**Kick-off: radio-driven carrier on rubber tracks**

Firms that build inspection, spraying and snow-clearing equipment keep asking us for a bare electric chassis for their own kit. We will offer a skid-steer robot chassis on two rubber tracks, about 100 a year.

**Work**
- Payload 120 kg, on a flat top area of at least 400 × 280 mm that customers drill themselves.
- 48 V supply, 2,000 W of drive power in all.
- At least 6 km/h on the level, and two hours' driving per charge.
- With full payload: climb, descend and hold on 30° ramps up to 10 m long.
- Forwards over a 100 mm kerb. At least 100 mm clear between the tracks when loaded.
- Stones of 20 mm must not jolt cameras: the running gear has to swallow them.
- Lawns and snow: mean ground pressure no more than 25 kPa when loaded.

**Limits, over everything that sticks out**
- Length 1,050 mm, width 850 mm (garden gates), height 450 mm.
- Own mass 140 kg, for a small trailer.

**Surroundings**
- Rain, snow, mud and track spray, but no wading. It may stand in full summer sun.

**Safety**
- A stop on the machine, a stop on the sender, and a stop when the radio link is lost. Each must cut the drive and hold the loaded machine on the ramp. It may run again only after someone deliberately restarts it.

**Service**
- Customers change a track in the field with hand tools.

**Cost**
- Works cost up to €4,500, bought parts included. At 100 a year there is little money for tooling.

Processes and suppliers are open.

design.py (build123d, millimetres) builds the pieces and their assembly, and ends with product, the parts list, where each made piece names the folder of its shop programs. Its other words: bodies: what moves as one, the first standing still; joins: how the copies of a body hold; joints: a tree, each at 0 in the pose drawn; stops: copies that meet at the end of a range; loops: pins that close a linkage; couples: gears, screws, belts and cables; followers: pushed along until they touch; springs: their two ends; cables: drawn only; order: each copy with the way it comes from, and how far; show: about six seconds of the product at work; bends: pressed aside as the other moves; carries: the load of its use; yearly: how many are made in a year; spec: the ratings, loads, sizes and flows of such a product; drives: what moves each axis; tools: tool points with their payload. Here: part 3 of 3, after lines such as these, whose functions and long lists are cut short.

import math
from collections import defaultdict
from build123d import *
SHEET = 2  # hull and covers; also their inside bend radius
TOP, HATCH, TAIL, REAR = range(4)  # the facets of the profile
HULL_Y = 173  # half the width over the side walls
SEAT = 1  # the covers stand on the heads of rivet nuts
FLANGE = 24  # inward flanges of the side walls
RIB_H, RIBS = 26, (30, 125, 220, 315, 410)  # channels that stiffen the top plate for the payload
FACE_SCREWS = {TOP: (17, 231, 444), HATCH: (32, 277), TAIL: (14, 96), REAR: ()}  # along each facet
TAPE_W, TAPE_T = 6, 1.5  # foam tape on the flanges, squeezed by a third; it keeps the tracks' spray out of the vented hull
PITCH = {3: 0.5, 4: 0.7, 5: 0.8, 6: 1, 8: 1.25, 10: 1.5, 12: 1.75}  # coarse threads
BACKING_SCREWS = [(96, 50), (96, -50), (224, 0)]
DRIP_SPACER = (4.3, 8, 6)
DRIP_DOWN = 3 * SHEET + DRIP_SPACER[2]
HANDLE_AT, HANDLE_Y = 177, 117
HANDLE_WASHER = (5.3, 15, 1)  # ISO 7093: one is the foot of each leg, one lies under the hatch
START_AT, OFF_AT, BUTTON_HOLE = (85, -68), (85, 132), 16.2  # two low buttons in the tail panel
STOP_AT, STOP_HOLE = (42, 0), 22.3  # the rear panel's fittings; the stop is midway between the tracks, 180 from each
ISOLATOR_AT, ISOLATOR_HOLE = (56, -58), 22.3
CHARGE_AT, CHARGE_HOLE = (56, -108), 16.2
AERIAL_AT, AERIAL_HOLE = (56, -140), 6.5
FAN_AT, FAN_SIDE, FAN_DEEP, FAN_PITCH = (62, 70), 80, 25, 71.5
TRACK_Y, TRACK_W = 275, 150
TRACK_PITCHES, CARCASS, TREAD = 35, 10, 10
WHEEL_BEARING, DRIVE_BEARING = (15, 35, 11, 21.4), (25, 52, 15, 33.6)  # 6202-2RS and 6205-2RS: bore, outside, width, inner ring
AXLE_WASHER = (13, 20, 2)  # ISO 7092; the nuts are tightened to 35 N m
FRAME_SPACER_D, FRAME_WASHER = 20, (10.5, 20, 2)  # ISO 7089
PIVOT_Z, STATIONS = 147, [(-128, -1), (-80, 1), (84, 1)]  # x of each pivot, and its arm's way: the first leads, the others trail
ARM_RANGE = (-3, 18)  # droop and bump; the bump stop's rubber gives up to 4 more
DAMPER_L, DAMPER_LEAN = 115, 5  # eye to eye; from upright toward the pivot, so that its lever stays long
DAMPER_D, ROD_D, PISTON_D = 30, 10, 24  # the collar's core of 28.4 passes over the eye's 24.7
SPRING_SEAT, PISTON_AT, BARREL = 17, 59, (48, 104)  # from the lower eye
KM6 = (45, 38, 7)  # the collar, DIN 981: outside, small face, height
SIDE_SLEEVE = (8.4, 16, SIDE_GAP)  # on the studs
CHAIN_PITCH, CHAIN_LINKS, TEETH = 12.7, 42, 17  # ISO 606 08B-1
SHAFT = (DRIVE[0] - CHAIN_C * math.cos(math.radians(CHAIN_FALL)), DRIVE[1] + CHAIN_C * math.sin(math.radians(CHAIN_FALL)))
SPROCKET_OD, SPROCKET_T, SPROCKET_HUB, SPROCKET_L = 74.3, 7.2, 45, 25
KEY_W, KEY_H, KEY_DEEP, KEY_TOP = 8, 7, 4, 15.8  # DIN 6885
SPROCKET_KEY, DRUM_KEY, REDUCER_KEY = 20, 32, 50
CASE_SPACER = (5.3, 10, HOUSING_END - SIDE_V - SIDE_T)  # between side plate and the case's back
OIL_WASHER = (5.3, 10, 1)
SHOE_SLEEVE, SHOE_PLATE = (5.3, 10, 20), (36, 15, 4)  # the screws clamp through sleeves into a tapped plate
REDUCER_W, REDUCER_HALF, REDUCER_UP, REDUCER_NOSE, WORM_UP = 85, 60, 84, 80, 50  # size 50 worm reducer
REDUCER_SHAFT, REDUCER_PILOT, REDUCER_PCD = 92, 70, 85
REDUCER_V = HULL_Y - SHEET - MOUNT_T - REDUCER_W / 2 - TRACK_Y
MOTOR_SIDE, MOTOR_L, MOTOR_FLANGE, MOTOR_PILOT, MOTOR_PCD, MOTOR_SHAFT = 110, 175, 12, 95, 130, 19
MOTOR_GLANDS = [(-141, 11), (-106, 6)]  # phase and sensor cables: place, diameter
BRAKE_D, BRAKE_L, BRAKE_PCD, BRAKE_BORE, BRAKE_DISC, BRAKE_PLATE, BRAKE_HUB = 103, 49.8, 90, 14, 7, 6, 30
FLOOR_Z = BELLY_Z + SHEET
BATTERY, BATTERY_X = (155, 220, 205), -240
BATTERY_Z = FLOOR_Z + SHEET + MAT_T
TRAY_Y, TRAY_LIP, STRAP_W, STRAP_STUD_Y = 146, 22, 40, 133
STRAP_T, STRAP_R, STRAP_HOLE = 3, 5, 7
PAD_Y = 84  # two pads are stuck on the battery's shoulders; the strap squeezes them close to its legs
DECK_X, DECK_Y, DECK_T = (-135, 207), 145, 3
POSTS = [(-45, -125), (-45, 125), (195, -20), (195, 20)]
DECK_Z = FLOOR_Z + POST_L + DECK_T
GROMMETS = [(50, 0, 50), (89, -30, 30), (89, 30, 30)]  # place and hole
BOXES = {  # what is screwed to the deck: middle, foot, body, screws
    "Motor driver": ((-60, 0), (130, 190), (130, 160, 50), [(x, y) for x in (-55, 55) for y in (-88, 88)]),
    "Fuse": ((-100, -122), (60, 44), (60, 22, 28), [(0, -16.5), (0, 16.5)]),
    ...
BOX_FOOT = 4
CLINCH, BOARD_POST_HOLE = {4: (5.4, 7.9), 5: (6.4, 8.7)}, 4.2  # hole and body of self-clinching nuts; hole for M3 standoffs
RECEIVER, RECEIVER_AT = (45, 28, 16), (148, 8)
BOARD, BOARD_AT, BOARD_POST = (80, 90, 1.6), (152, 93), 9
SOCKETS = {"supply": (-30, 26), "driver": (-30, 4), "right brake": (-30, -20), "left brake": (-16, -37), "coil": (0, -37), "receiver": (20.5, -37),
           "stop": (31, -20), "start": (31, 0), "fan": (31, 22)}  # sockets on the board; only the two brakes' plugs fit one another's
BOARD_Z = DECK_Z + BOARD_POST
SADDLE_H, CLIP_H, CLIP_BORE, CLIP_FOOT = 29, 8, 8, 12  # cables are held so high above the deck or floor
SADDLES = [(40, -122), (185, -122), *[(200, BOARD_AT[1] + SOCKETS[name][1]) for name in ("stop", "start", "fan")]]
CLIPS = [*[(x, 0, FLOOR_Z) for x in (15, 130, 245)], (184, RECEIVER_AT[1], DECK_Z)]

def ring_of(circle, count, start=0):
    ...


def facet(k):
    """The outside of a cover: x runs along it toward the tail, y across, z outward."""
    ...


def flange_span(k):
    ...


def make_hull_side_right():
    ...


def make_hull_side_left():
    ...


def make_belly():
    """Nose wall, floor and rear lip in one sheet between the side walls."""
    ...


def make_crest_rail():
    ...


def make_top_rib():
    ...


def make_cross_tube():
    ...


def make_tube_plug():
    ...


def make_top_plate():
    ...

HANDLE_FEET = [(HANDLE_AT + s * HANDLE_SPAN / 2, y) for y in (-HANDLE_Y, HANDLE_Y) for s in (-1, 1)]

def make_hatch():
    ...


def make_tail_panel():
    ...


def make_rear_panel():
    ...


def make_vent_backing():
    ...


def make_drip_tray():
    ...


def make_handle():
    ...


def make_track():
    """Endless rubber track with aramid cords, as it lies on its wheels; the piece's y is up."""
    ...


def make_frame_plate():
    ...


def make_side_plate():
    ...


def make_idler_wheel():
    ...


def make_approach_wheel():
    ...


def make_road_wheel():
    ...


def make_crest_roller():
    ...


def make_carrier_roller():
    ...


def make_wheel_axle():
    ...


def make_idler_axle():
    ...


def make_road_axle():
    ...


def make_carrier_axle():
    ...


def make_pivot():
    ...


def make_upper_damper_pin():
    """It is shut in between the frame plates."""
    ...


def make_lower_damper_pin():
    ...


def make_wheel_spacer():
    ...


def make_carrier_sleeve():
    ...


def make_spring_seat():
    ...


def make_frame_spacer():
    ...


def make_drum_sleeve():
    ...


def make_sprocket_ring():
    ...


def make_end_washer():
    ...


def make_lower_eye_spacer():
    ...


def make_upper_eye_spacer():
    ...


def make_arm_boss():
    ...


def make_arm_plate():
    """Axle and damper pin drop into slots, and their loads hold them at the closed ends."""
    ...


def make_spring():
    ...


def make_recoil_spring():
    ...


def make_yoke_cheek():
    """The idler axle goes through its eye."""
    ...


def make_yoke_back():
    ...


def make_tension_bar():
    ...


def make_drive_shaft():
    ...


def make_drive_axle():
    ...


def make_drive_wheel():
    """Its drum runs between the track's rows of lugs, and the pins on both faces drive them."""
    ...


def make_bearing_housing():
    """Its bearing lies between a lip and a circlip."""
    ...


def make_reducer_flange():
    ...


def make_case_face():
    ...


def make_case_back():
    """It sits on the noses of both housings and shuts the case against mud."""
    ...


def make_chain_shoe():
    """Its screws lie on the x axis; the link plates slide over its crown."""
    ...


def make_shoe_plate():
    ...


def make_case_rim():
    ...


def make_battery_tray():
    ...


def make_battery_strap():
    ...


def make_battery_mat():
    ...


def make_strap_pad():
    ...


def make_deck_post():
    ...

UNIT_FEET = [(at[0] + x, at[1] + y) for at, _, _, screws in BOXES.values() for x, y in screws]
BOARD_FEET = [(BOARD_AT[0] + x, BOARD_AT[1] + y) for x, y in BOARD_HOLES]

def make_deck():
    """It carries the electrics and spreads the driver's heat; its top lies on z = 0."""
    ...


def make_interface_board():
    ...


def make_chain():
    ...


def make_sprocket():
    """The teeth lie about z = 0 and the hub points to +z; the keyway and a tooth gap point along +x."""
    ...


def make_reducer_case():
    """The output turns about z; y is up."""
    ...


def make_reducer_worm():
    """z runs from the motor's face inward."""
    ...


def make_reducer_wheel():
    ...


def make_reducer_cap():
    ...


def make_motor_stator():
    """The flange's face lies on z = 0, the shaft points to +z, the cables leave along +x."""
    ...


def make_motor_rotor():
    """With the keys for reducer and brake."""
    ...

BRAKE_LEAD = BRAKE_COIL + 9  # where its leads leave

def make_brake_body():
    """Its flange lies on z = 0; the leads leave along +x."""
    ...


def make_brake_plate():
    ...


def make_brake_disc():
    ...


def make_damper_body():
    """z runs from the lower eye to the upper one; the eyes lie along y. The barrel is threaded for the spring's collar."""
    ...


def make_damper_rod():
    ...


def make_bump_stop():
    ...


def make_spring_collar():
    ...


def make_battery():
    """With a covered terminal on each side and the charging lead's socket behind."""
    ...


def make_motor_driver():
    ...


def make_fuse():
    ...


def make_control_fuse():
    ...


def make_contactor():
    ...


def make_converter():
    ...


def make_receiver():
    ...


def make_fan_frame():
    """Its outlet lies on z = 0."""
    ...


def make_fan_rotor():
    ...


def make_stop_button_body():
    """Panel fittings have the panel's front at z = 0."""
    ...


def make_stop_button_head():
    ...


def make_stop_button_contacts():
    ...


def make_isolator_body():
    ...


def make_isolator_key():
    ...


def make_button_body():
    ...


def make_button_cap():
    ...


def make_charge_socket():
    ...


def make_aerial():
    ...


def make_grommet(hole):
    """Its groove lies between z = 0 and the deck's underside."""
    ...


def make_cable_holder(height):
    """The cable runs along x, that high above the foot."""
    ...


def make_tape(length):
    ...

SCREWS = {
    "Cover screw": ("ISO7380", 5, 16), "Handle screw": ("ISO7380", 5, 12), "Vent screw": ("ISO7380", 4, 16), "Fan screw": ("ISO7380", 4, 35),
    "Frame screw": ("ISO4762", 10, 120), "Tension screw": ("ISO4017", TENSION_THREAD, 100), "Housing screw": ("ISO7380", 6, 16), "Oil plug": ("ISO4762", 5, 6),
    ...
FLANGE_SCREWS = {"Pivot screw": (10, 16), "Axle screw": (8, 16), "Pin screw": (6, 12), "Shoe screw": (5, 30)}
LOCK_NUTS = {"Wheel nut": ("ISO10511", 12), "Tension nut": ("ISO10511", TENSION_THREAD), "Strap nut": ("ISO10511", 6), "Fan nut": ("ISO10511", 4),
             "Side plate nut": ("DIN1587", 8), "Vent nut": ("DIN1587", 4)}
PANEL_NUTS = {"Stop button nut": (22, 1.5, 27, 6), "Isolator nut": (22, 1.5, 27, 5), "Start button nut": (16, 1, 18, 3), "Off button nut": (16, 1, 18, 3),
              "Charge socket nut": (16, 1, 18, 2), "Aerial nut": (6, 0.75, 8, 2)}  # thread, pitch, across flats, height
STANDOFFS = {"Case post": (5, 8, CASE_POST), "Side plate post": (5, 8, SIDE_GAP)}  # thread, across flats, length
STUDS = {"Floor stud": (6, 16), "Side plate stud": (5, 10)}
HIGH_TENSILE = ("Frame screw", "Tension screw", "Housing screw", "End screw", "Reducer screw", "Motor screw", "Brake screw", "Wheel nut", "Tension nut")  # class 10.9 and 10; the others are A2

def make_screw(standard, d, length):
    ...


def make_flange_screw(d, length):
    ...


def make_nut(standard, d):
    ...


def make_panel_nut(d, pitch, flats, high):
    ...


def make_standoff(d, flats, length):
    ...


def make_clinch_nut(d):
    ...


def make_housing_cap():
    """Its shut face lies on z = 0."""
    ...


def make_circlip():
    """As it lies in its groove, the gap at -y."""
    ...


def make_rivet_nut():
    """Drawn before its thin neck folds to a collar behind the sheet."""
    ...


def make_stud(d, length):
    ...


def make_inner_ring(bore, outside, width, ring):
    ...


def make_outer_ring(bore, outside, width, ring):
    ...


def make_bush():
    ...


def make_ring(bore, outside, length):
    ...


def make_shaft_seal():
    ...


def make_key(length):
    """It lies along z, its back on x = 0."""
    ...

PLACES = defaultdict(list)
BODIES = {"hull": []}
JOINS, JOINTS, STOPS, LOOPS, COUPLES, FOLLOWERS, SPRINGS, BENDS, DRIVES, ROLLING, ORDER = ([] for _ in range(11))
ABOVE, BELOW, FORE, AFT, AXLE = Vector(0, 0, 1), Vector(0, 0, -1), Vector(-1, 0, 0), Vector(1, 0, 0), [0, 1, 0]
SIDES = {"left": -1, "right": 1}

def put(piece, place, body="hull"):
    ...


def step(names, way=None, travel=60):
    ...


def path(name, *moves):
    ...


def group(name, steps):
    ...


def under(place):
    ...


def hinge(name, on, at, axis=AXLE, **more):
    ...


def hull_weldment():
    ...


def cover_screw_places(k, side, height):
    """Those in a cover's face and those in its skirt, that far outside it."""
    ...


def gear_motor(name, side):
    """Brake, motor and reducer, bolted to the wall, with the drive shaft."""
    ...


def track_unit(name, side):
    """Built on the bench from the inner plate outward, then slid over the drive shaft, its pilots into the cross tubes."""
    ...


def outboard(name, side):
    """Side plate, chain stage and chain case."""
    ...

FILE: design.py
def electrics(belly):
    posts = [put("Deck post", Pos(x, y, FLOOR_Z)) for x, y in POSTS]
    deck, receiver = put("Deck", Pos(0, 0, DECK_Z)), put("Receiver", Pos(*RECEIVER_AT, DECK_Z))
    grommets = [put("Large grommet" if hole > 30 else "Small grommet", Pos(x, y, DECK_Z)) for x, y, hole in GROMMETS]
    clinched = [*[put("Clinch nut", under(Pos(*at, DECK_Z - DECK_T))) for at in UNIT_FEET], *[put("Board post", Pos(*at, DECK_Z - DECK_T)) for at in BOARD_FEET]]
    *floor_clips, deck_clip = [put("Cable clip", Pos(*at)) for at in CLIPS]
    stuck = [receiver, deck_clip, *[put("Cable saddle", Pos(*at, DECK_Z)) for at in SADDLES]]
    JOINS.extend([copy, deck, "press"] for copy in clinched)
    JOINS.extend([*[[copy, deck, "glue"] for copy in stuck], *[[clip, belly, "glue"] for clip in floor_clips]])  # double-sided foam tape
    ORDER.extend([
        step([*posts, *floor_clips], ABOVE, 300),
        group("deck", [step(deck), step(clinched, BELOW, 20), step(grommets, ABOVE, 20), step([*stuck, *[put(name, Pos(*box[0], DECK_Z)) for name, box in BOXES.items()]], ABOVE, 20),
                       step([put("Unit screw", Pos(*at, DECK_Z + BOX_FOOT)) for at in UNIT_FEET], ABOVE, 70), step(put("Interface board", Pos(*BOARD_AT, BOARD_Z)), ABOVE, 70),
                       step([put("Board screw", Pos(*at, BOARD_Z + BOARD[2])) for at in BOARD_FEET], ABOVE, 70)]),
        path("@deck", ABOVE * 4, FORE * 215, ABOVE * 130), step([put("Deck screw", Pos(x, y, DECK_Z)) for x, y in POSTS], ABOVE, 120)])
    top = BATTERY_Z + BATTERY[2]
    tray, mat = put("Battery tray", Pos(BATTERY_X, 0, FLOOR_Z)), put("Battery mat", Pos(BATTERY_X, 0, FLOOR_Z + SHEET))
    pack, pads = put("Battery", Pos(BATTERY_X, 0, BATTERY_Z)), [put("Strap pad", Pos(BATTERY_X, y, top)) for y in (-PAD_Y, PAD_Y)]
    JOINS.extend([[mat, tray, "glue"], *[[pad, pack, "glue"] for pad in pads]])
    ORDER.extend([step(tray, ABOVE, 290), step(mat, ABOVE, 290), step(pack, ABOVE, 290), step(pads, ABOVE, 90),
                  step(put("Battery strap", Pos(BATTERY_X, 0, FLOOR_Z + SHEET)), ABOVE, 290),
                  step([put("Strap nut", Pos(BATTERY_X, y, FLOOR_Z + SHEET + STRAP_T)) for y in (-STRAP_STUD_Y, STRAP_STUD_Y)], ABOVE, 290)])


def fitted_covers():
    """The steps that put each cover's own fittings on it."""
    rear, tail, hatch = (facet(k).location for k in (REAR, TAIL, HATCH))
    out, fan, stop, isolator = facet(REAR).z_dir, rear * Pos(*FAN_AT), rear * Pos(*STOP_AT), rear * Pos(*ISOLATOR_AT)
    behind, corners = Pos(0, 0, -SHEET), list(GridLocations(FAN_PITCH, FAN_PITCH, 2, 2))
    button = [put("Stop button body", stop), put("Stop button head", stop, "stop button")]
    JOINTS.append({"name": "stop button", "type": "slide", "on": "hull", "moves": "stop button", "at": list(stop.position), "axis": list(-out), "range": [0, 5]})
    switch = [put("Isolator body", isolator), put("Isolator key", isolator, "isolator")]
    hinge("isolator", "hull", list(isolator.position), list(out), range=[0, 90], holds_by=switch)
    hinge("fan", "hull", list(fan.position), list(out))
    top, ribs = put("Top plate", facet(TOP).location), [put("Top rib", facet(TOP).location * Pos(s, 0, -SHEET)) for s in RIBS]
    JOINS.extend([rib, top, "weld"] for rib in ribs)  # spot welds
    back, inward, buttons = facet(TAIL).z_dir, -facet(HATCH).z_dir, []
    for title, at in (("Start", START_AT), ("Off", OFF_AT)):
        place, joint = tail * Pos(*at), f"{title.lower()} button"
        JOINTS.append({"name": joint, "type": "slide", "on": "hull", "moves": joint, "at": list(place.position), "axis": list(-back), "range": [0, 2.5]})
        buttons += [step([put(f"{title} button body", place), put(f"{title} button cap", place, joint)], back), step(put(f"{title} button nut", under(place * behind)), -back)]
    return {
        REAR: [step(put("Rear panel", rear)), step([put("Fan frame", under(fan * behind)), put("Fan rotor", under(fan * behind), "fan")], -out),
               step([put("Fan screw", fan * c) for c in corners], out), step([put("Fan nut", under(fan * c * Pos(0, 0, -SHEET - FAN_DEEP))) for c in corners], -out, 20),
               step(button, out), step(put("Stop button nut", under(stop * behind)), -out, 30), step(put("Stop button contacts", stop), -out, 30),
               step(switch, -out), step(put("Isolator nut", isolator), out),
               step(put("Charge socket", rear * Pos(*CHARGE_AT)), -out), step(put("Charge socket nut", rear * Pos(*CHARGE_AT)), out),
               step(put("Aerial", rear * Pos(*AERIAL_AT)), out), step(put("Aerial nut", under(rear * Pos(*AERIAL_AT) * behind)), -out)],
        TAIL: [step(put("Tail panel", tail)), *buttons],
        HATCH: [step(put("Hatch", hatch)), step(put("Vent backing", hatch * Pos(0, 0, -2 * SHEET)), inward),
                step([put("Drip spacer", under(hatch * Pos(*at, -2 * SHEET))) for at in BACKING_SCREWS], inward), step(put("Drip tray", hatch * Pos(0, 0, -DRIP_DOWN)), inward),
                step([put("Vent screw", under(hatch * Pos(*at, -DRIP_DOWN))) for at in BACKING_SCREWS], inward),
                step([*[put("Vent nut", hatch * Pos(*at)) for at in BACKING_SCREWS], *[put("Handle washer", hatch * Pos(*at)) for at in HANDLE_FEET]], -inward),
                step([put("Handle", hatch * Pos(HANDLE_AT, y, HANDLE_WASHER[2])) for y in (-HANDLE_Y, HANDLE_Y)], -inward),
                step([put("Handle washer", under(hatch * Pos(*at, -SHEET))) for at in HANDLE_FEET], inward),
                step([put("Handle screw", under(hatch * Pos(*at, -SHEET - HANDLE_WASHER[2]))) for at in HANDLE_FEET], inward)],
        TOP: [step(top), step(ribs, -facet(TOP).z_dir)]}


TAPES = {"Top tape": TOP, "Hatch tape": HATCH, "Tail tape": TAIL}


def covers(walls):
    for name, k in TAPES.items():
        tapes = {side: put(name, facet(k).location * Pos(sum(flange_span(k)) / 2, side * (HULL_Y - FLANGE + TAPE_W / 2 + 0.5), -SHEET - SEAT)) for side in walls}
        JOINS.extend([tape, walls[side], "glue"] for side, tape in tapes.items())
        ORDER.append(step(tapes.values(), facet(k).z_dir, 30))
    for k, steps in fitted_covers().items():
        rows = {side: cover_screw_places(k, side, 0) for side in walls}
        ORDER.extend([group(f"cover {k}", steps), step(f"@cover {k}", facet(k).z_dir, 70)])
        ORDER.extend([step([put("Cover screw", place) for row, _ in rows.values() for place in row], facet(k).z_dir, 30)] if FACE_SCREWS[k] else [])
        ORDER.extend(step([put("Cover screw", place) for place in row], (0, side, 0), 20) for side, (_, row) in rows.items())


BELLY, WALLS = hull_weldment()
for title, hand in SIDES.items():
    gear_motor(title, hand)
electrics(BELLY)
covers(WALLS)
for title, hand in SIDES.items():
    track_unit(title, hand)
    outboard(title, hand)


# ================================================================ cables
def cable(d, colour, *corners):
    """A cable through the corners, bent there at a radius of 3.3 diameters."""
    points, radius = [Vector(*c) for c in corners], 3.3 * d
    through = [(points[0], (points[1] - points[0]).normalized())]
    for a, b, c in zip(points, points[1:], points[2:]):
        come, go = (b - a).normalized(), (c - b).normalized()
        half = math.radians(come.get_angle(go)) / 2
        through += [(b - come * radius * math.tan(half), come), (b + (go - come).normalized() * radius * (1 / math.cos(half) - 1), (come + go).normalized()), (b + go * radius * math.tan(half), go)]
    through.append((points[-1], (points[-1] - points[-2]).normalized()))
    through = [p for p, following in zip(through, through[1:] + [None]) if following is None or (following[0] - p[0]).length > 1.5]
    return {"d": d, "finish": f"{colour} rubber", "through": [["hull", list(at), list(way)] for at, way in through]}


def rising(socket, height):
    """From a socket on the board straight up to that height."""
    x, y = BOARD_AT[0] + SOCKETS[socket][0], BOARD_AT[1] + SOCKETS[socket][1]
    return (x, y, BOARD_Z + BOARD[2]), (x, y, height)


HELD = DECK_Z + SADDLE_H


def held(socket):
    """From a socket at the board's rear edge up and through its saddle."""
    foot, top = rising(socket, HELD)
    return foot, top, (220, top[1], HELD)


def behind_panel(k, at, depth, lead=30, across_by=0):
    """Into the back of a panel fitting that ends at that depth."""
    return [tuple(facet(k).from_local_coords((at[0], at[1] + across_by, -z))) for z in (depth + lead, depth)]


def motor_cables(name, side):
    face, y, z = SHAFT[0] - REDUCER_NOSE, side * (TRACK_Y + REDUCER_V), SHAFT[1] + WORM_UP
    gland = y - side * (MOTOR_SIDE / 2 + 5)
    (phase, thick), (sensor, thin) = [(face + at, d) for at, d in MOTOR_GLANDS]
    brake, over = face - MOTOR_L - BRAKE_LEAD, 332 - 4 * side
    return [cable(thick, "orange", (phase, gland, z), (phase, side * 14, z), (phase, side * 14, 327), (10, side * 14, 327)),
            cable(thin, "grey", (sensor, gland, z), (sensor, side * 30, z), (sensor, side * 30, 323), (40, side * 34, 323), (10, side * 34, 323)),
            cable(4, "black", (brake, y - side * BRAKE_D / 2, z), (brake, side * 42, z), (brake, side * 42, 258), (92, side * 42, 258), (92, side * 30, 275), (92, side * 30, over),
                  *rising(f"{name} brake", over)[::-1])]


CABLES = [  # all inside the hull
    cable(7, "red", (-180, -120, 311), (-130, -120, 311)),  # battery plus to fuse
    cable(7, "red", (-70, -122, 311), (-30, -122, 311), (10, -122, HELD), (210, -122, HELD), (255, -55, 300), *behind_panel(REAR, ISOLATOR_AT, 42, 40, -12)),  # fuse to isolator
    cable(7, "red", (160, -86, 326), (200, -86, 326), (265, -23, 305), *behind_panel(REAR, ISOLATOR_AT, 42, 40, 12)),  # isolator to contactor
    cable(7, "red", (100, -86, 326), (-23, -86, 326)),  # contactor to driver
    cable(7, "black", (-180, 120, 311), (-160, 120, 311), (-120, 120, 326), (-85, 120, 326), (-85, 92, 326)),  # battery minus to driver
    *[lead for title, hand in SIDES.items() for lead in motor_cables(title, hand)],
    cable(3, "red", (156, -78, 326), (156, -58, 326), (180, -58, 326), (180, -58, 311)),  # plus, behind the isolator, to the control fuse
    cable(3, "red", (180, -46, 311), (180, -46, 334), (125, 4, 345), (26, 92, 344), (26, 92, 325)),  # control fuse to the converter
    cable(3, "black", (-85, 85, 334), (-85, 85, 344), (26, 108, 344), (26, 108, 325)),  # minus to the converter
    cable(4, "grey", (70, 100, 325), (70, 100, 342), *rising("supply", 342)[::-1]),
    cable(4, "grey", (10, 56, 323), (70, 50, 323), (95, 75, 335), *rising("driver", 335)[::-1]),
    cable(4, "black", *rising("coil", 339), (130, -30, 339), (130, -60, 339)),
    cable(3, "grey", *rising("receiver", 324), (160, RECEIVER_AT[1], 324), (160, RECEIVER_AT[1], DECK_Z + RECEIVER[2])),
    cable(2.5, "black", (RECEIVER_AT[0] + RECEIVER[0] / 2, RECEIVER_AT[1], 299), (225, RECEIVER_AT[1], 299), (345, -100, 280), (365, -140, 245), *behind_panel(REAR, AERIAL_AT, 12)),
    cable(4, "yellow", *held("stop"), (270, 40, 270), *behind_panel(REAR, STOP_AT, 47, 35, -7)),
    cable(4, "yellow", *behind_panel(REAR, STOP_AT, 47, 25, 7)[::-1], (348, 60, 222), (348, OFF_AT[1], 230), *behind_panel(TAIL, OFF_AT, 26, 25)),
    cable(4, "grey", *held("start"), (250, 85, 298), (345, -62, 275), (347, START_AT[1], 228), *behind_panel(TAIL, START_AT, 26, 25)),
    cable(3, "black", *held("fan"), (345, 105, 272), *behind_panel(REAR, (FAN_AT[0] - 30, FAN_AT[1] + 30), SHEET + FAN_DEEP, 35)),
    cable(5, "black", (BATTERY_X + BATTERY[0] / 2 + 4, 0, 221), (-110, 0, 221), (-10, 0, FLOOR_Z + CLIP_H), (270, 0, FLOOR_Z + CLIP_H), (345, -8, 184), (350, -75, 180),
          *behind_panel(REAR, CHARGE_AT, SHEET + 12, 35)),  # charging lead
]


# ================================================================ parts list
GREY, BLACK, WHITE = "#66798a paint", "#1c1e22 paint", "#f2f5f8 paint"

STEEL, TURNING, ALUMINIUM = "mild steel S235", "free-cutting steel 11SMnPb30", "aluminium 6061-T6"


def thread(male, d, start, end, pitch=None):
    return {"male": male, "d": d, "pitch": pitch or PITCH[d], "from": list(start), "to": list(end)}


def made(material, finish, *names):
    return {name: {"folder": name.lower().replace(" ", "_"), "material": material, "finish": finish} for name in names}


def unit(sold_as, **parts):
    """parts: material, finish, grams and threads of each of the unit's pieces."""
    return {name.replace("_", " "): {"bought": sold_as, "material": p[0], "finish": p[1], "grams": p[2], **({"threads": list(p[3:])} if p[3:] else {})} for name, p in parts.items()}


def panel_nut(name, finish, material="brass"):
    d, pitch, _, high = PANEL_NUTS[name]
    return material, finish, round(d * high / 25, 1), thread(False, d, (0, 0, 0), (0, 0, high), pitch)


PIECES = {
    **made(STEEL, BLACK, "Belly", "Hull side left", "Hull side right", "Crest rail", "Cross tube", "Tube plug", "Rear panel", "Frame plate", "Arm plate", "Arm boss", "Battery tray", "Battery strap", "Case back", "Drip tray"),
    **made(STEEL, GREY, "Top plate", "Top rib", "Hatch", "Tail panel"),
    **made(STEEL, WHITE, "Side plate", "Case face", "Case rim"),
    **made(STEEL, "#f0d24a paint", "Vent backing"),
    **made(STEEL, "zinc steel", "Yoke cheek", "Yoke back", "Tension bar", "Shoe plate"),
    **made(TURNING, "zinc steel", "Wheel spacer", "Carrier sleeve", "Spring seat", "Drum sleeve", "Sprocket ring", "Lower eye spacer", "Upper eye spacer", "Frame spacer", "End washer"),
    **made("steel C45", "nickel", "Wheel axle", "Idler axle", "Road axle", "Carrier axle", "Pivot", "Upper damper pin", "Lower damper pin", "Drive shaft", "Drive axle"),
    **made("acetal (POM)", "black plastic", "Idler wheel", "Approach wheel", "Road wheel", "Crest roller", "Carrier roller", "Chain shoe"),
    **made(ALUMINIUM, "black anodised", "Drive wheel", "Bearing housing"),
    **made(ALUMINIUM, "aluminium", "Reducer flange", "Deck post"),
    **made("aluminium 5052-H32", "aluminium", "Deck"),
    **made("aluminium 6061-T4", "#dfe5ea paint", "Handle"),
    **made("spring steel", "red paint", "Spring", "Recoil spring"),
    **made("rubber EPDM", "black rubber", "Battery mat"),
    **made("foam", "black foam", "Strap pad"),
    **made("FR4", "green plastic", "Interface board"),
    **unit(f"endless rubber track {TRACK_W} x 60 x {TRACK_PITCHES}, aramid cords, two rows of drive lugs", Track=("rubber NR", "#3d4750 rubber", 5600)),
    **unit("brushless motor 48 V 1000 W, 2000 rpm, 4.8 N m, 110 frame, Hall sensors, 1024-line encoder and winding thermistor",
           Motor_stator=("aluminium", "black paint", 4500, *[thread(False, 5, (x, y, -MOTOR_L), (x, y, 16 - MOTOR_L)) for x, y in ring_of(BRAKE_PCD, 3, 180)]), Motor_rotor=("steel", "steel", 1500)),
    **unit("worm reducer NMRV050, 7.5:1, hollow output 25, flange for a 110 frame",
           Reducer_case=("aluminium", "#4a6f9c paint", 2100,
                         *[thread(False, 8, (x, y, z * REDUCER_W / 2), (x, y, z * (REDUCER_W / 2 - 14))) for x, y in ring_of(REDUCER_PCD, 4, 45) for z in (-1, 1)],
                         *[thread(False, 8, (-REDUCER_NOSE, WORM_UP + y, z), (MOTOR_FLANGE - REDUCER_NOSE, WORM_UP + y, z)) for y, z in ring_of(MOTOR_PCD, 4, 45)]),
           Reducer_worm=("steel", "steel", 450), Reducer_wheel=("bronze on a steel hub", "bronze", 950)),
    **unit("protective cap for the hollow shaft of a size 50 worm gear, four holes on 85", Reducer_cap=("pa6", "black plastic", 45)),
    **unit("spring-applied brake 8 N m, 24 V, bore 14, 103 x 49.8, with steel flange", Brake_body=(STEEL, "zinc steel", 1439), Brake_plate=(STEEL, "steel", 348), Brake_disc=("steel hub, aluminium disc with linings", "black plastic", 144)),
    **unit(f"finished sprocket for 08B chain, {TEETH} teeth, hub {SPROCKET_HUB} x {SPROCKET_L}, bore 25, keyway 8", Sprocket=("steel C45", "blackened steel", 320)),
    **unit(f"roller chain 08B-1, simplex, {CHAIN_LINKS} pitches, with connecting link", Chain=("steel", "blackened steel", 374)),
    **unit(f"hydraulic damper for a coil-over spring, {DAMPER_L} between eyes, stroke 23, barrel threaded M30x1.5, with bump stop",
           Damper_body=("aluminium", "black anodised", 95, thread(True, DAMPER_D, (0, 0, BARREL[1] - 25), (0, 0, BARREL[1]), 1.5)), Damper_rod=("steel", "chrome", 125), Bump_stop=("rubber", "black rubber", 4)),
    **unit("shaft nut KM6, M30x1.5", Spring_collar=("steel", "blackened steel", 43, thread(False, DAMPER_D, (0, 0, 0), (0, 0, KM6[2]), 1.5))),
    **unit("bore sealing cap 52 x 7, nbr over steel", Housing_cap=("rubber", "black rubber", 16)),
    **unit("flanged composite bush 20 x 23 x 11.5, flange 30", Arm_bush=("steel, lined with bronze and PTFE", "bronze", 12)),
    **unit("rotary shaft seal 32 x 47 x 7, type AS, nbr", Shaft_seal=("rubber", "black rubber", 15)),
    "Circlip": {"bought": "bore circlip DIN 472 52 x 2, groove 55 x 2.15", "material": "spring steel", "finish": "blackened steel", "grams": 8.8, "flexible": True},
    **unit("blind rivet nut M5, flat head, sheet 0.5-3, steel", Rivet_nut=("zinc steel", "zinc steel", 1.96, thread(False, 5, (0, 0, -6.5), (0, 0, -12)))),
    **unit("small washer ISO7092 M12, 20 x 2, 300 HV", Wheel_washer=("steel", "zinc steel", 2.8)),
    **unit("large or penny washer ISO7093 M5, 15 x 1, zinc steel", Handle_washer=("mild steel", "zinc steel", 1.2)),
    **{name: {"bought": f"aluminium round spacer M{bore:.0f} x {length}, plain, outside {outside}", "material": "aluminium", "finish": "aluminium", "grams": round((outside ** 2 - bore ** 2) * length / 470, 1)}
       for name, (bore, outside, length) in (("Case spacer", CASE_SPACER), ("Shoe sleeve", SHOE_SLEEVE), ("Drip spacer", DRIP_SPACER))},
    **unit(f"self-adhesive cable saddle for 8 mm, {SADDLE_H} high", Cable_saddle=("pa6", "black plastic", 2.4)),
    **unit(f"self-adhesive cable clip for 8 mm, {CLIP_H} high", Cable_clip=("pa6", "black plastic", 0.9)),
    **unit("spacer sleeve M8 x 15, 16 across", Side_plate_sleeve=("steel", "zinc steel", 17)),
    **{name: {"bought": f"shaft key with round ends, {KEY_W} x {KEY_H} x {length}, to DIN 6885", "material": "steel C45", "finish": "steel", "grams": round(0.4 * length)}
       for name, length in (("Sprocket key", SPROCKET_KEY), ("Drum key", DRUM_KEY), ("Reducer key", REDUCER_KEY))},
    **{name: {"bought": f"hexagon standoff M{d} x {length}, female-female, {flats} across flats, steel", "material": "steel", "finish": "zinc steel", "grams": round(flats ** 2 * length / 230, 1),
              "threads": [thread(False, d, (0, 0, end), (0, 0, length / 2)) for end in (0, length)]} for name, (d, flats, length) in STANDOFFS.items()},
    **{name: {"bought": f"self-adhesive foam tape {TAPE_W} x {TAPE_T}, {round(flange_span(k)[1] - flange_span(k)[0])} long", "material": "foam", "finish": "black foam", "grams": 0.5} for name, k in TAPES.items()},
    **unit("lithium iron phosphate battery 48 V 30 Ah, 100 A peak, with protection board, thermistor and a fused charging port of its own", Battery=("cells in a plastic case", "#2a62b0 plastic", 13500)),
    **unit("two-channel brushless motor driver 48 V, 2 x 50 A, radio pulse inputs, Hall, encoder, thermistor and enable inputs, over-voltage trip, brake output", Motor_driver=("aluminium", "black anodised", 1300)),
    **unit("bolt-down fuse 80 A 58 V in a covered holder", Fuse=("pa6", "black plastic", 70)),
    **unit("blade fuse 5 A 58 V in a covered screw-down holder", Control_fuse=("pa6", "black plastic", 15)),
    **unit("DC contactor 100 A, coil 24 V 6 W, with precharge resistor and bypass diode", Contactor=("pa6", "black plastic", 260)),
    **unit("DC converter 48 V to 24 V, 5 A, potted", Converter=("aluminium", "aluminium", 240)),
    **unit("radio receiver 2.4 GHz, nine channels, 5 V, with a fail-safe stop relay 5 A", Receiver=("ABS", "black plastic", 15)),
    **unit("stub aerial 2.4 GHz on an SMA bulkhead", Aerial=("rubber over brass", "black plastic", 8, thread(True, 6, (0, 0, 0), (0, 0, -12), 0.75)), Aerial_nut=panel_nut("Aerial nut", "brass")),
    **unit("ball-bearing cooling fan, 80 mm frame, 25 deep, 24 V 2.4 W", Fan_frame=("pbt, glass-filled", "black plastic", 43.5), Fan_rotor=("pbt, glass-filled", "dark grey plastic", 30)),
    **unit("latching emergency stop switch, red mushroom 40, for a 22 mm hole, 2 NC, 10 A", Stop_button_body=("pa6", "black plastic", 14, thread(True, 22, (0, 0, -11), (0, 0, -0.5), 1.5)),
           Stop_button_head=("pa6", "red plastic", 14), Stop_button_nut=panel_nut("Stop button nut", "grey plastic", "pa6"), Stop_button_contacts=("pa6", "grey plastic", 28)),
    **unit("battery isolator switch 100 A 48 V, panel hole 22, with detent", Isolator_body=("pa6", "black plastic", 110, thread(True, 22, (0, 0, -SHEET), (0, 0, 14), 1.5)),
           Isolator_key=("pa6", "red plastic", 8), Isolator_nut=panel_nut("Isolator nut", "nickel")),
    **unit("panel push button 16 mm, momentary, raised, 3 A, lit 24 V", Start_button_body=("stainless steel 304", "stainless steel", 14, thread(True, 16, (0, 0, 0), (0, 0, -15), 1)),
           Start_button_cap=("stainless steel 304", "stainless steel", 3), Start_button_nut=panel_nut("Start button nut", "nickel")),
    **unit("panel push button 16 mm, momentary, raised, 1 NC, 3 A", Off_button_body=("stainless steel 304", "stainless steel", 14, thread(True, 16, (0, 0, 0), (0, 0, -15), 1)),
           Off_button_cap=("stainless steel 304", "stainless steel", 3), Off_button_nut=panel_nut("Off button nut", "nickel")),
    **unit("charging socket, two female contacts, M16 bulkhead, 125 V 7 A", Charge_socket=("zinc alloy", "nickel", 12, thread(True, 16, (0, 0, -SHEET), (0, 0, 9.5), 1)),
           Charge_socket_nut=panel_nut("Charge socket nut", "nickel")),
    **{name: {"bought": f"cable grommet, hole {hole}, bore {hole - 5}, sheet {DECK_T}", "material": "rubber", "finish": "black rubber", "grams": hole / 9, "flexible": True}
       for name, hole in (("Large grommet", GROMMETS[0][2]), ("Small grommet", GROMMETS[1][2]))},
    **{name: {"bought": f"flanged button head socket screw M{d} x {length}, class 10.9, to ISO 7380-2", "material": "steel, class 10.9", "finish": "zinc steel",
              "grams": round(d ** 2 * (length + 2 * d) / 185, 1), "threads": [thread(True, d, (0, 0, 0), (0, 0, -length))]} for name, (d, length) in FLANGE_SCREWS.items()},
    **{name: {"bought": f"{standard} M{d}x{length}", "finish": "zinc steel" if name in HIGH_TENSILE else "stainless steel"} for name, (standard, d, length) in SCREWS.items()},
    **{name: {"bought": f"{standard} M{d}", "finish": "zinc steel" if name in HIGH_TENSILE else "stainless steel"} for name, (standard, d) in LOCK_NUTS.items()},
    **unit("sealed ball bearing 6202-2RS, 15 x 35 x 11", Wheel_bearing_inner_ring=("bearing steel", "steel", 15), Wheel_bearing_outer_ring=("bearing steel", "steel", 30)),
    **unit("sealed ball bearing 6205-2RS, 25 x 52 x 15", Drive_bearing_inner_ring=("bearing steel", "steel", 43), Drive_bearing_outer_ring=("bearing steel", "steel", 85)),
    **{name: {"bought": f"STUD M{d}x{length}"} for name, (d, length) in STUDS.items()},
    "Frame washer": {"bought": "ISO7089 M10", "finish": "zinc steel"},
    "Oil washer": {"bought": "NYLON M5"},
    "Oil nut": {"bought": "CLINCH M5"},
    "Clinch nut": {"bought": "CLINCH M4"},
    "Board post": {"bought": f"STANDOFF M3x{DECK_T + BOARD_POST}"},
}

if __name__ == "__main__":
    def copies(name, piece):
        return [place * piece for place in PLACES[name]]

    def screws(name):
        return copies(name, make_screw(*SCREWS[name]) if name in SCREWS else make_flange_screw(*FLANGE_SCREWS[name]))

    def nuts(name):
        return copies(name, make_nut(*LOCK_NUTS[name]) if name in LOCK_NUTS else make_panel_nut(*PANEL_NUTS[name]))

    def tapes(name):
        start, end = flange_span(TAPES[name])
        return copies(name, make_tape(end - start))

    assembly = Compound(children=[
        *copies("Belly", make_belly()),  # Belly
        *copies("Hull side left", make_hull_side_left()),  # Hull side left
        *copies("Hull side right", make_hull_side_right()),  # Hull side right
        *copies("Crest rail", make_crest_rail()),  # Crest rail
        *copies("Cross tube", make_cross_tube()),  # Cross tube
        *copies("Tube plug", make_tube_plug()),  # Tube plug
        *copies("Rear panel", make_rear_panel()),  # Rear panel
        *copies("Frame plate", make_frame_plate()),  # Frame plate
        *copies("Arm plate", make_arm_plate()),  # Arm plate
        *copies("Arm boss", make_arm_boss()),  # Arm boss
        *copies("Battery tray", make_battery_tray()),  # Battery tray
        *copies("Battery strap", make_battery_strap()),  # Battery strap
        *copies("Case back", make_case_back()),  # Case back
        *copies("Drip tray", make_drip_tray()),  # Drip tray
        *copies("Top plate", make_top_plate()),  # Top plate
        *copies("Top rib", make_top_rib()),  # Top rib
        *copies("Hatch", make_hatch()),  # Hatch
        *copies("Tail panel", make_tail_panel()),  # Tail panel
        *copies("Side plate", make_side_plate()),  # Side plate
        *copies("Case face", make_case_face()),  # Case face
        *copies("Case rim", make_case_rim()),  # Case rim
        *copies("Vent backing", make_vent_backing()),  # Vent backing
        *copies("Yoke cheek", make_yoke_cheek()),  # Yoke cheek
        *copies("Yoke back", make_yoke_back()),  # Yoke back
        *copies("Tension bar", make_tension_bar()),  # Tension bar
        *copies("Shoe plate", make_shoe_plate()),  # Shoe plate
        *copies("Wheel spacer", make_wheel_spacer()),  # Wheel spacer
        *copies("Carrier sleeve", make_carrier_sleeve()),  # Carrier sleeve
        *copies("Spring seat", make_spring_seat()),  # Spring seat
        *copies("Drum sleeve", make_drum_sleeve()),  # Drum sleeve
        *copies("Sprocket ring", make_sprocket_ring()),  # Sprocket ring
        *copies("Lower eye spacer", make_lower_eye_spacer()),  # Lower eye spacer
        *copies("Upper eye spacer", make_upper_eye_spacer()),  # Upper eye spacer
        *copies("Frame spacer", make_frame_spacer()),  # Frame spacer
        *copies("End washer", make_end_washer()),  # End washer
        *copies("Wheel axle", make_wheel_axle()),  # Wheel axle
        *copies("Idler axle", make_idler_axle()),  # Idler axle
        *copies("Road axle", make_road_axle()),  # Road axle
        *copies("Carrier axle", make_carrier_axle()),  # Carrier axle
        *copies("Pivot", make_pivot()),  # Pivot
        *copies("Upper damper pin", make_upper_damper_pin()),  # Upper damper pin
        *copies("Lower damper pin", make_lower_damper_pin()),  # Lower damper pin
        *copies("Drive shaft", make_drive_shaft()),  # Drive shaft
        *copies("Drive axle", make_drive_axle()),  # Drive axle
        *copies("Idler wheel", make_idler_wheel()),  # Idler wheel
        *copies("Approach wheel", make_approach_wheel()),  # Approach wheel
        *copies("Road wheel", make_road_wheel()),  # Road wheel
        *copies("Crest roller", make_crest_roller()),  # Crest roller
        *copies("Carrier roller", make_carrier_roller()),  # Carrier roller
        *copies("Chain shoe", make_chain_shoe()),  # Chain shoe
        *copies("Drive wheel", make_drive_wheel()),  # Drive wheel
        *copies("Bearing housing", make_bearing_housing()),  # Bearing housing
        *copies("Reducer flange", make_reducer_flange()),  # Reducer flange
        *copies("Deck post", make_deck_post()),  # Deck post
        *copies("Deck", make_deck()),  # Deck
        *copies("Handle", make_handle()),  # Handle
        *copies("Spring", make_spring()),  # Spring
        *copies("Recoil spring", make_recoil_spring()),  # Recoil spring
        *copies("Battery mat", make_battery_mat()),  # Battery mat
        *copies("Strap pad", make_strap_pad()),  # Strap pad
        *copies("Interface board", make_interface_board()),  # Interface board
        *copies("Track", make_track()),  # Track
        *copies("Motor stator", make_motor_stator()),  # Motor stator
        *copies("Motor rotor", make_motor_rotor()),  # Motor rotor
        *copies("Reducer case", make_reducer_case()),  # Reducer case
        *copies("Reducer worm", make_reducer_worm()),  # Reducer worm
        *copies("Reducer wheel", make_reducer_wheel()),  # Reducer wheel
        *copies("Reducer cap", make_reducer_cap()),  # Reducer cap
        *copies("Brake body", make_brake_body()),  # Brake body
        *copies("Brake plate", make_brake_plate()),  # Brake plate
        *copies("Brake disc", make_brake_disc()),  # Brake disc
        *copies("Sprocket", make_sprocket()),  # Sprocket
        *copies("Chain", make_chain()),  # Chain
        *copies("Damper body", make_damper_body()),  # Damper body
        *copies("Damper rod", make_damper_rod()),  # Damper rod
        *copies("Bump stop", make_bump_stop()),  # Bump stop
        *copies("Spring collar", make_spring_collar()),  # Spring collar
        *copies("Arm bush", make_bush()),  # Arm bush
        *copies("Shaft seal", make_shaft_seal()),  # Shaft seal
        *copies("Housing cap", make_housing_cap()),  # Housing cap
        *copies("Circlip", make_circlip()),  # Circlip
        *copies("Rivet nut", make_rivet_nut()),  # Rivet nut
        *copies("Wheel washer", make_ring(*AXLE_WASHER)),  # Wheel washer
        *copies("Handle washer", make_ring(*HANDLE_WASHER)),  # Handle washer
        *copies("Frame washer", make_ring(*FRAME_WASHER)),  # Frame washer
        *copies("Oil washer", make_ring(*OIL_WASHER)),  # Oil washer
        *copies("Case spacer", make_ring(*CASE_SPACER)),  # Case spacer
        *copies("Shoe sleeve", make_ring(*SHOE_SLEEVE)),  # Shoe sleeve
        *copies("Drip spacer", make_ring(*DRIP_SPACER)),  # Drip spacer
        *copies("Cable saddle", make_cable_holder(SADDLE_H)),  # Cable saddle
        *copies("Cable clip", make_cable_holder(CLIP_H)),  # Cable clip
        *copies("Side plate sleeve", make_ring(*SIDE_SLEEVE)),  # Side plate sleeve
        *copies("Sprocket key", make_key(SPROCKET_KEY)),  # Sprocket key
        *copies("Drum key", make_key(DRUM_KEY)),  # Drum key
        *copies("Reducer key", make_key(REDUCER_KEY)),  # Reducer key
        *copies("Case post", make_standoff(*STANDOFFS["Case post"])),  # Case post
        *copies("Side plate post", make_standoff(*STANDOFFS["Side plate post"])),  # Side plate post
        *tapes("Top tape"),  # Top tape
        *tapes("Hatch tape"),  # Hatch tape
        *tapes("Tail tape"),  # Tail tape
        *copies("Battery", make_battery()),  # Battery
        *copies("Motor driver", make_motor_driver()),  # Motor driver
        *copies("Fuse", make_fuse()),  # Fuse
        *copies("Control fuse", make_control_fuse()),  # Control fuse
        *copies("Contactor", make_contactor()),  # Contactor
        *copies("Converter", make_converter()),  # Converter
        *copies("Receiver", make_receiver()),  # Receiver
        *copies("Aerial", make_aerial()),  # Aerial
        *nuts("Aerial nut"),  # Aerial nut
        *copies("Fan frame", make_fan_frame()),  # Fan frame
        *copies("Fan rotor", make_fan_rotor()),  # Fan rotor
        *copies("Stop button body", make_stop_button_body()),  # Stop button body
        *copies("Stop button head", make_stop_button_head()),  # Stop button head
        *nuts("Stop button nut"),  # Stop button nut
        *copies("Stop button contacts", make_stop_button_contacts()),  # Stop button contacts
        *copies("Isolator body", make_isolator_body()),  # Isolator body
        *copies("Isolator key", make_isolator_key()),  # Isolator key
        *nuts("Isolator nut"),  # Isolator nut
        *copies("Start button body", make_button_body()),  # Start button body
        *copies("Start button cap", make_button_cap()),  # Start button cap
        *nuts("Start button nut"),  # Start button nut
        *copies("Off button body", make_button_body()),  # Off button body
        *copies("Off button cap", make_button_cap()),  # Off button cap
        *nuts("Off button nut"),  # Off button nut
        *copies("Charge socket", make_charge_socket()),  # Charge socket
        *nuts("Charge socket nut"),  # Charge socket nut
        *copies("Large grommet", make_grommet(GROMMETS[0][2])),  # Large grommet
        *copies("Small grommet", make_grommet(GROMMETS[1][2])),  # Small grommet
        *screws("Tension screw"),  # Tension screw
        *screws("Cover screw"),  # Cover screw
        *screws("Handle screw"),  # Handle screw
        *screws("Vent screw"),  # Vent screw
        *screws("Fan screw"),  # Fan screw
        *screws("Frame screw"),  # Frame screw
        *screws("Pivot screw"),  # Pivot screw
        *screws("Axle screw"),  # Axle screw
        *screws("Pin screw"),  # Pin screw
        *screws("Shoe screw"),  # Shoe screw
        *screws("Oil plug"),  # Oil plug
        *screws("Housing screw"),  # Housing screw
        *screws("Side plate bolt"),  # Side plate bolt
        *screws("Side plate screw"),  # Side plate screw
        *screws("Case screw"),  # Case screw
        *screws("Case back screw"),  # Case back screw
        *screws("End screw"),  # End screw
        *screws("Reducer screw"),  # Reducer screw
        *screws("Motor screw"),  # Motor screw
        *screws("Brake screw"),  # Brake screw
        *screws("Deck screw"),  # Deck screw
        *screws("Unit screw"),  # Unit screw
        *screws("Board screw"),  # Board screw
        *nuts("Wheel nut"),  # Wheel nut
        *nuts("Tension nut"),  # Tension nut
        *nuts("Strap nut"),  # Strap nut
        *nuts("Fan nut"),  # Fan nut
        *nuts("Side plate nut"),  # Side plate nut
        *nuts("Vent nut"),  # Vent nut
        *copies("Wheel bearing inner ring", make_inner_ring(*WHEEL_BEARING)),  # Wheel bearing inner ring
        *copies("Wheel bearing outer ring", make_outer_ring(*WHEEL_BEARING)),  # Wheel bearing outer ring
        *copies("Drive bearing inner ring", make_inner_ring(*DRIVE_BEARING)),  # Drive bearing inner ring
        *copies("Drive bearing outer ring", make_outer_ring(*DRIVE_BEARING)),  # Drive bearing outer ring
        *copies("Floor stud", make_stud(*STUDS["Floor stud"])),  # Floor stud
        *copies("Side plate stud", make_stud(*STUDS["Side plate stud"])),  # Side plate stud
        *copies("Clinch nut", make_clinch_nut(4)),  # Clinch nut
        *copies("Oil nut", make_clinch_nut(5)),  # Oil nut
        *copies("Board post", make_ring(3, BOARD_POST_HOLE, DECK_T + BOARD_POST)),  # Board post
    ])

product = {
    "name": "Rubber-tracked robot chassis, 125 kg",
    "yearly": 100,
    "pieces": PIECES,
    "bodies": BODIES,
    "joins": JOINS,
    "joints": JOINTS,
    "stops": STOPS,
    "loops": LOOPS,
    "couples": COUPLES,
    "followers": FOLLOWERS,
    "springs": SPRINGS,
    "bends": BENDS,
    "drives": DRIVES,
    "tools": [{"on": "Top plate-1", "at": list(facet(TOP).from_local_coords((350, 0, 0))), "payload_kg": 120}],
    "carries": [{"on": ["Top plate-1"], "newtons": 1180}],
    # 48 V, 50 A rated, 100 A peak: battery, 80 A fuse, isolator, contactor, driver, in 10 mm2 leads.
    # Each motor: 25 A rated, 50 A peak, from its channel of the driver in 3 x 4 mm2; Hall sensors, encoder (5 V from the driver) and thermistor in a screened cable of their own.
    #   Braking current goes back to the battery, whose protection opens only the charging port when it is full, and past an open contactor through its diode;
    #   above 57 V the driver stops braking by current and lets the brakes close.
    # 24 V, 5 A: converter, fed behind the isolator through a 5 A fuse, to the interface board and its 4 A fuse. From the board: fan (0.1 A); the loop of stop button, off button
    #   and the receiver's relay (it opens on the sender's stop switch or a lost link); then the start button, which a relay on the board bridges;
    #   behind these, the contactor's coil (0.25 A) and the two brakes (1.04 A each), which the driver's brake output releases, all with suppressor diodes so that they drop fast.
    #   The stop button's second contact takes the driver's enable away. Any stop cuts the drives and closes the brakes, and nothing runs again until start is pressed anew.
    # 5 V, 0.1 A: the board's regulator to the receiver, whose two channels go through the board to the driver. The aerial is on the rear panel.
    # Charging, 54.6 V, 5 A: socket on the rear panel to the battery's fused charging port.
    "cables": CABLES,
    "order": ORDER,
    "show": [{"move": {"isolator": 90}, "seconds": 0.3},
             {"move": {"start button": 2.5}, "seconds": 0.2},
             {"move": {"start button": 0, "left drive": -720, "right drive": -720, "fan": 1440}, "seconds": 1.5},
             *[{"move": {f"{side} arm {n + 1}": ARM_RANGE[1] * (n == k) for side in SIDES for n in range(len(STATIONS))}
                | {"left drive": -900 - 180 * k, "right drive": -900 - 180 * k, "fan": 1800 + 360 * k}, "seconds": 0.5, "steady": True} for k in range(len(STATIONS) + 1)],
             {"move": {"left drive": -2160, "right drive": -720, "fan": 4320}, "seconds": 1.5},
             {"move": {"stop button": 5}, "seconds": 0.5}],
    "spec": {"grams": 125000, "size": [940, 758, 393], "volts": 48, "watts": 2000,
             "loads": [{"joint": drive["joint"], "newton_metres": drive["peak"]} for drive in DRIVES]},
}
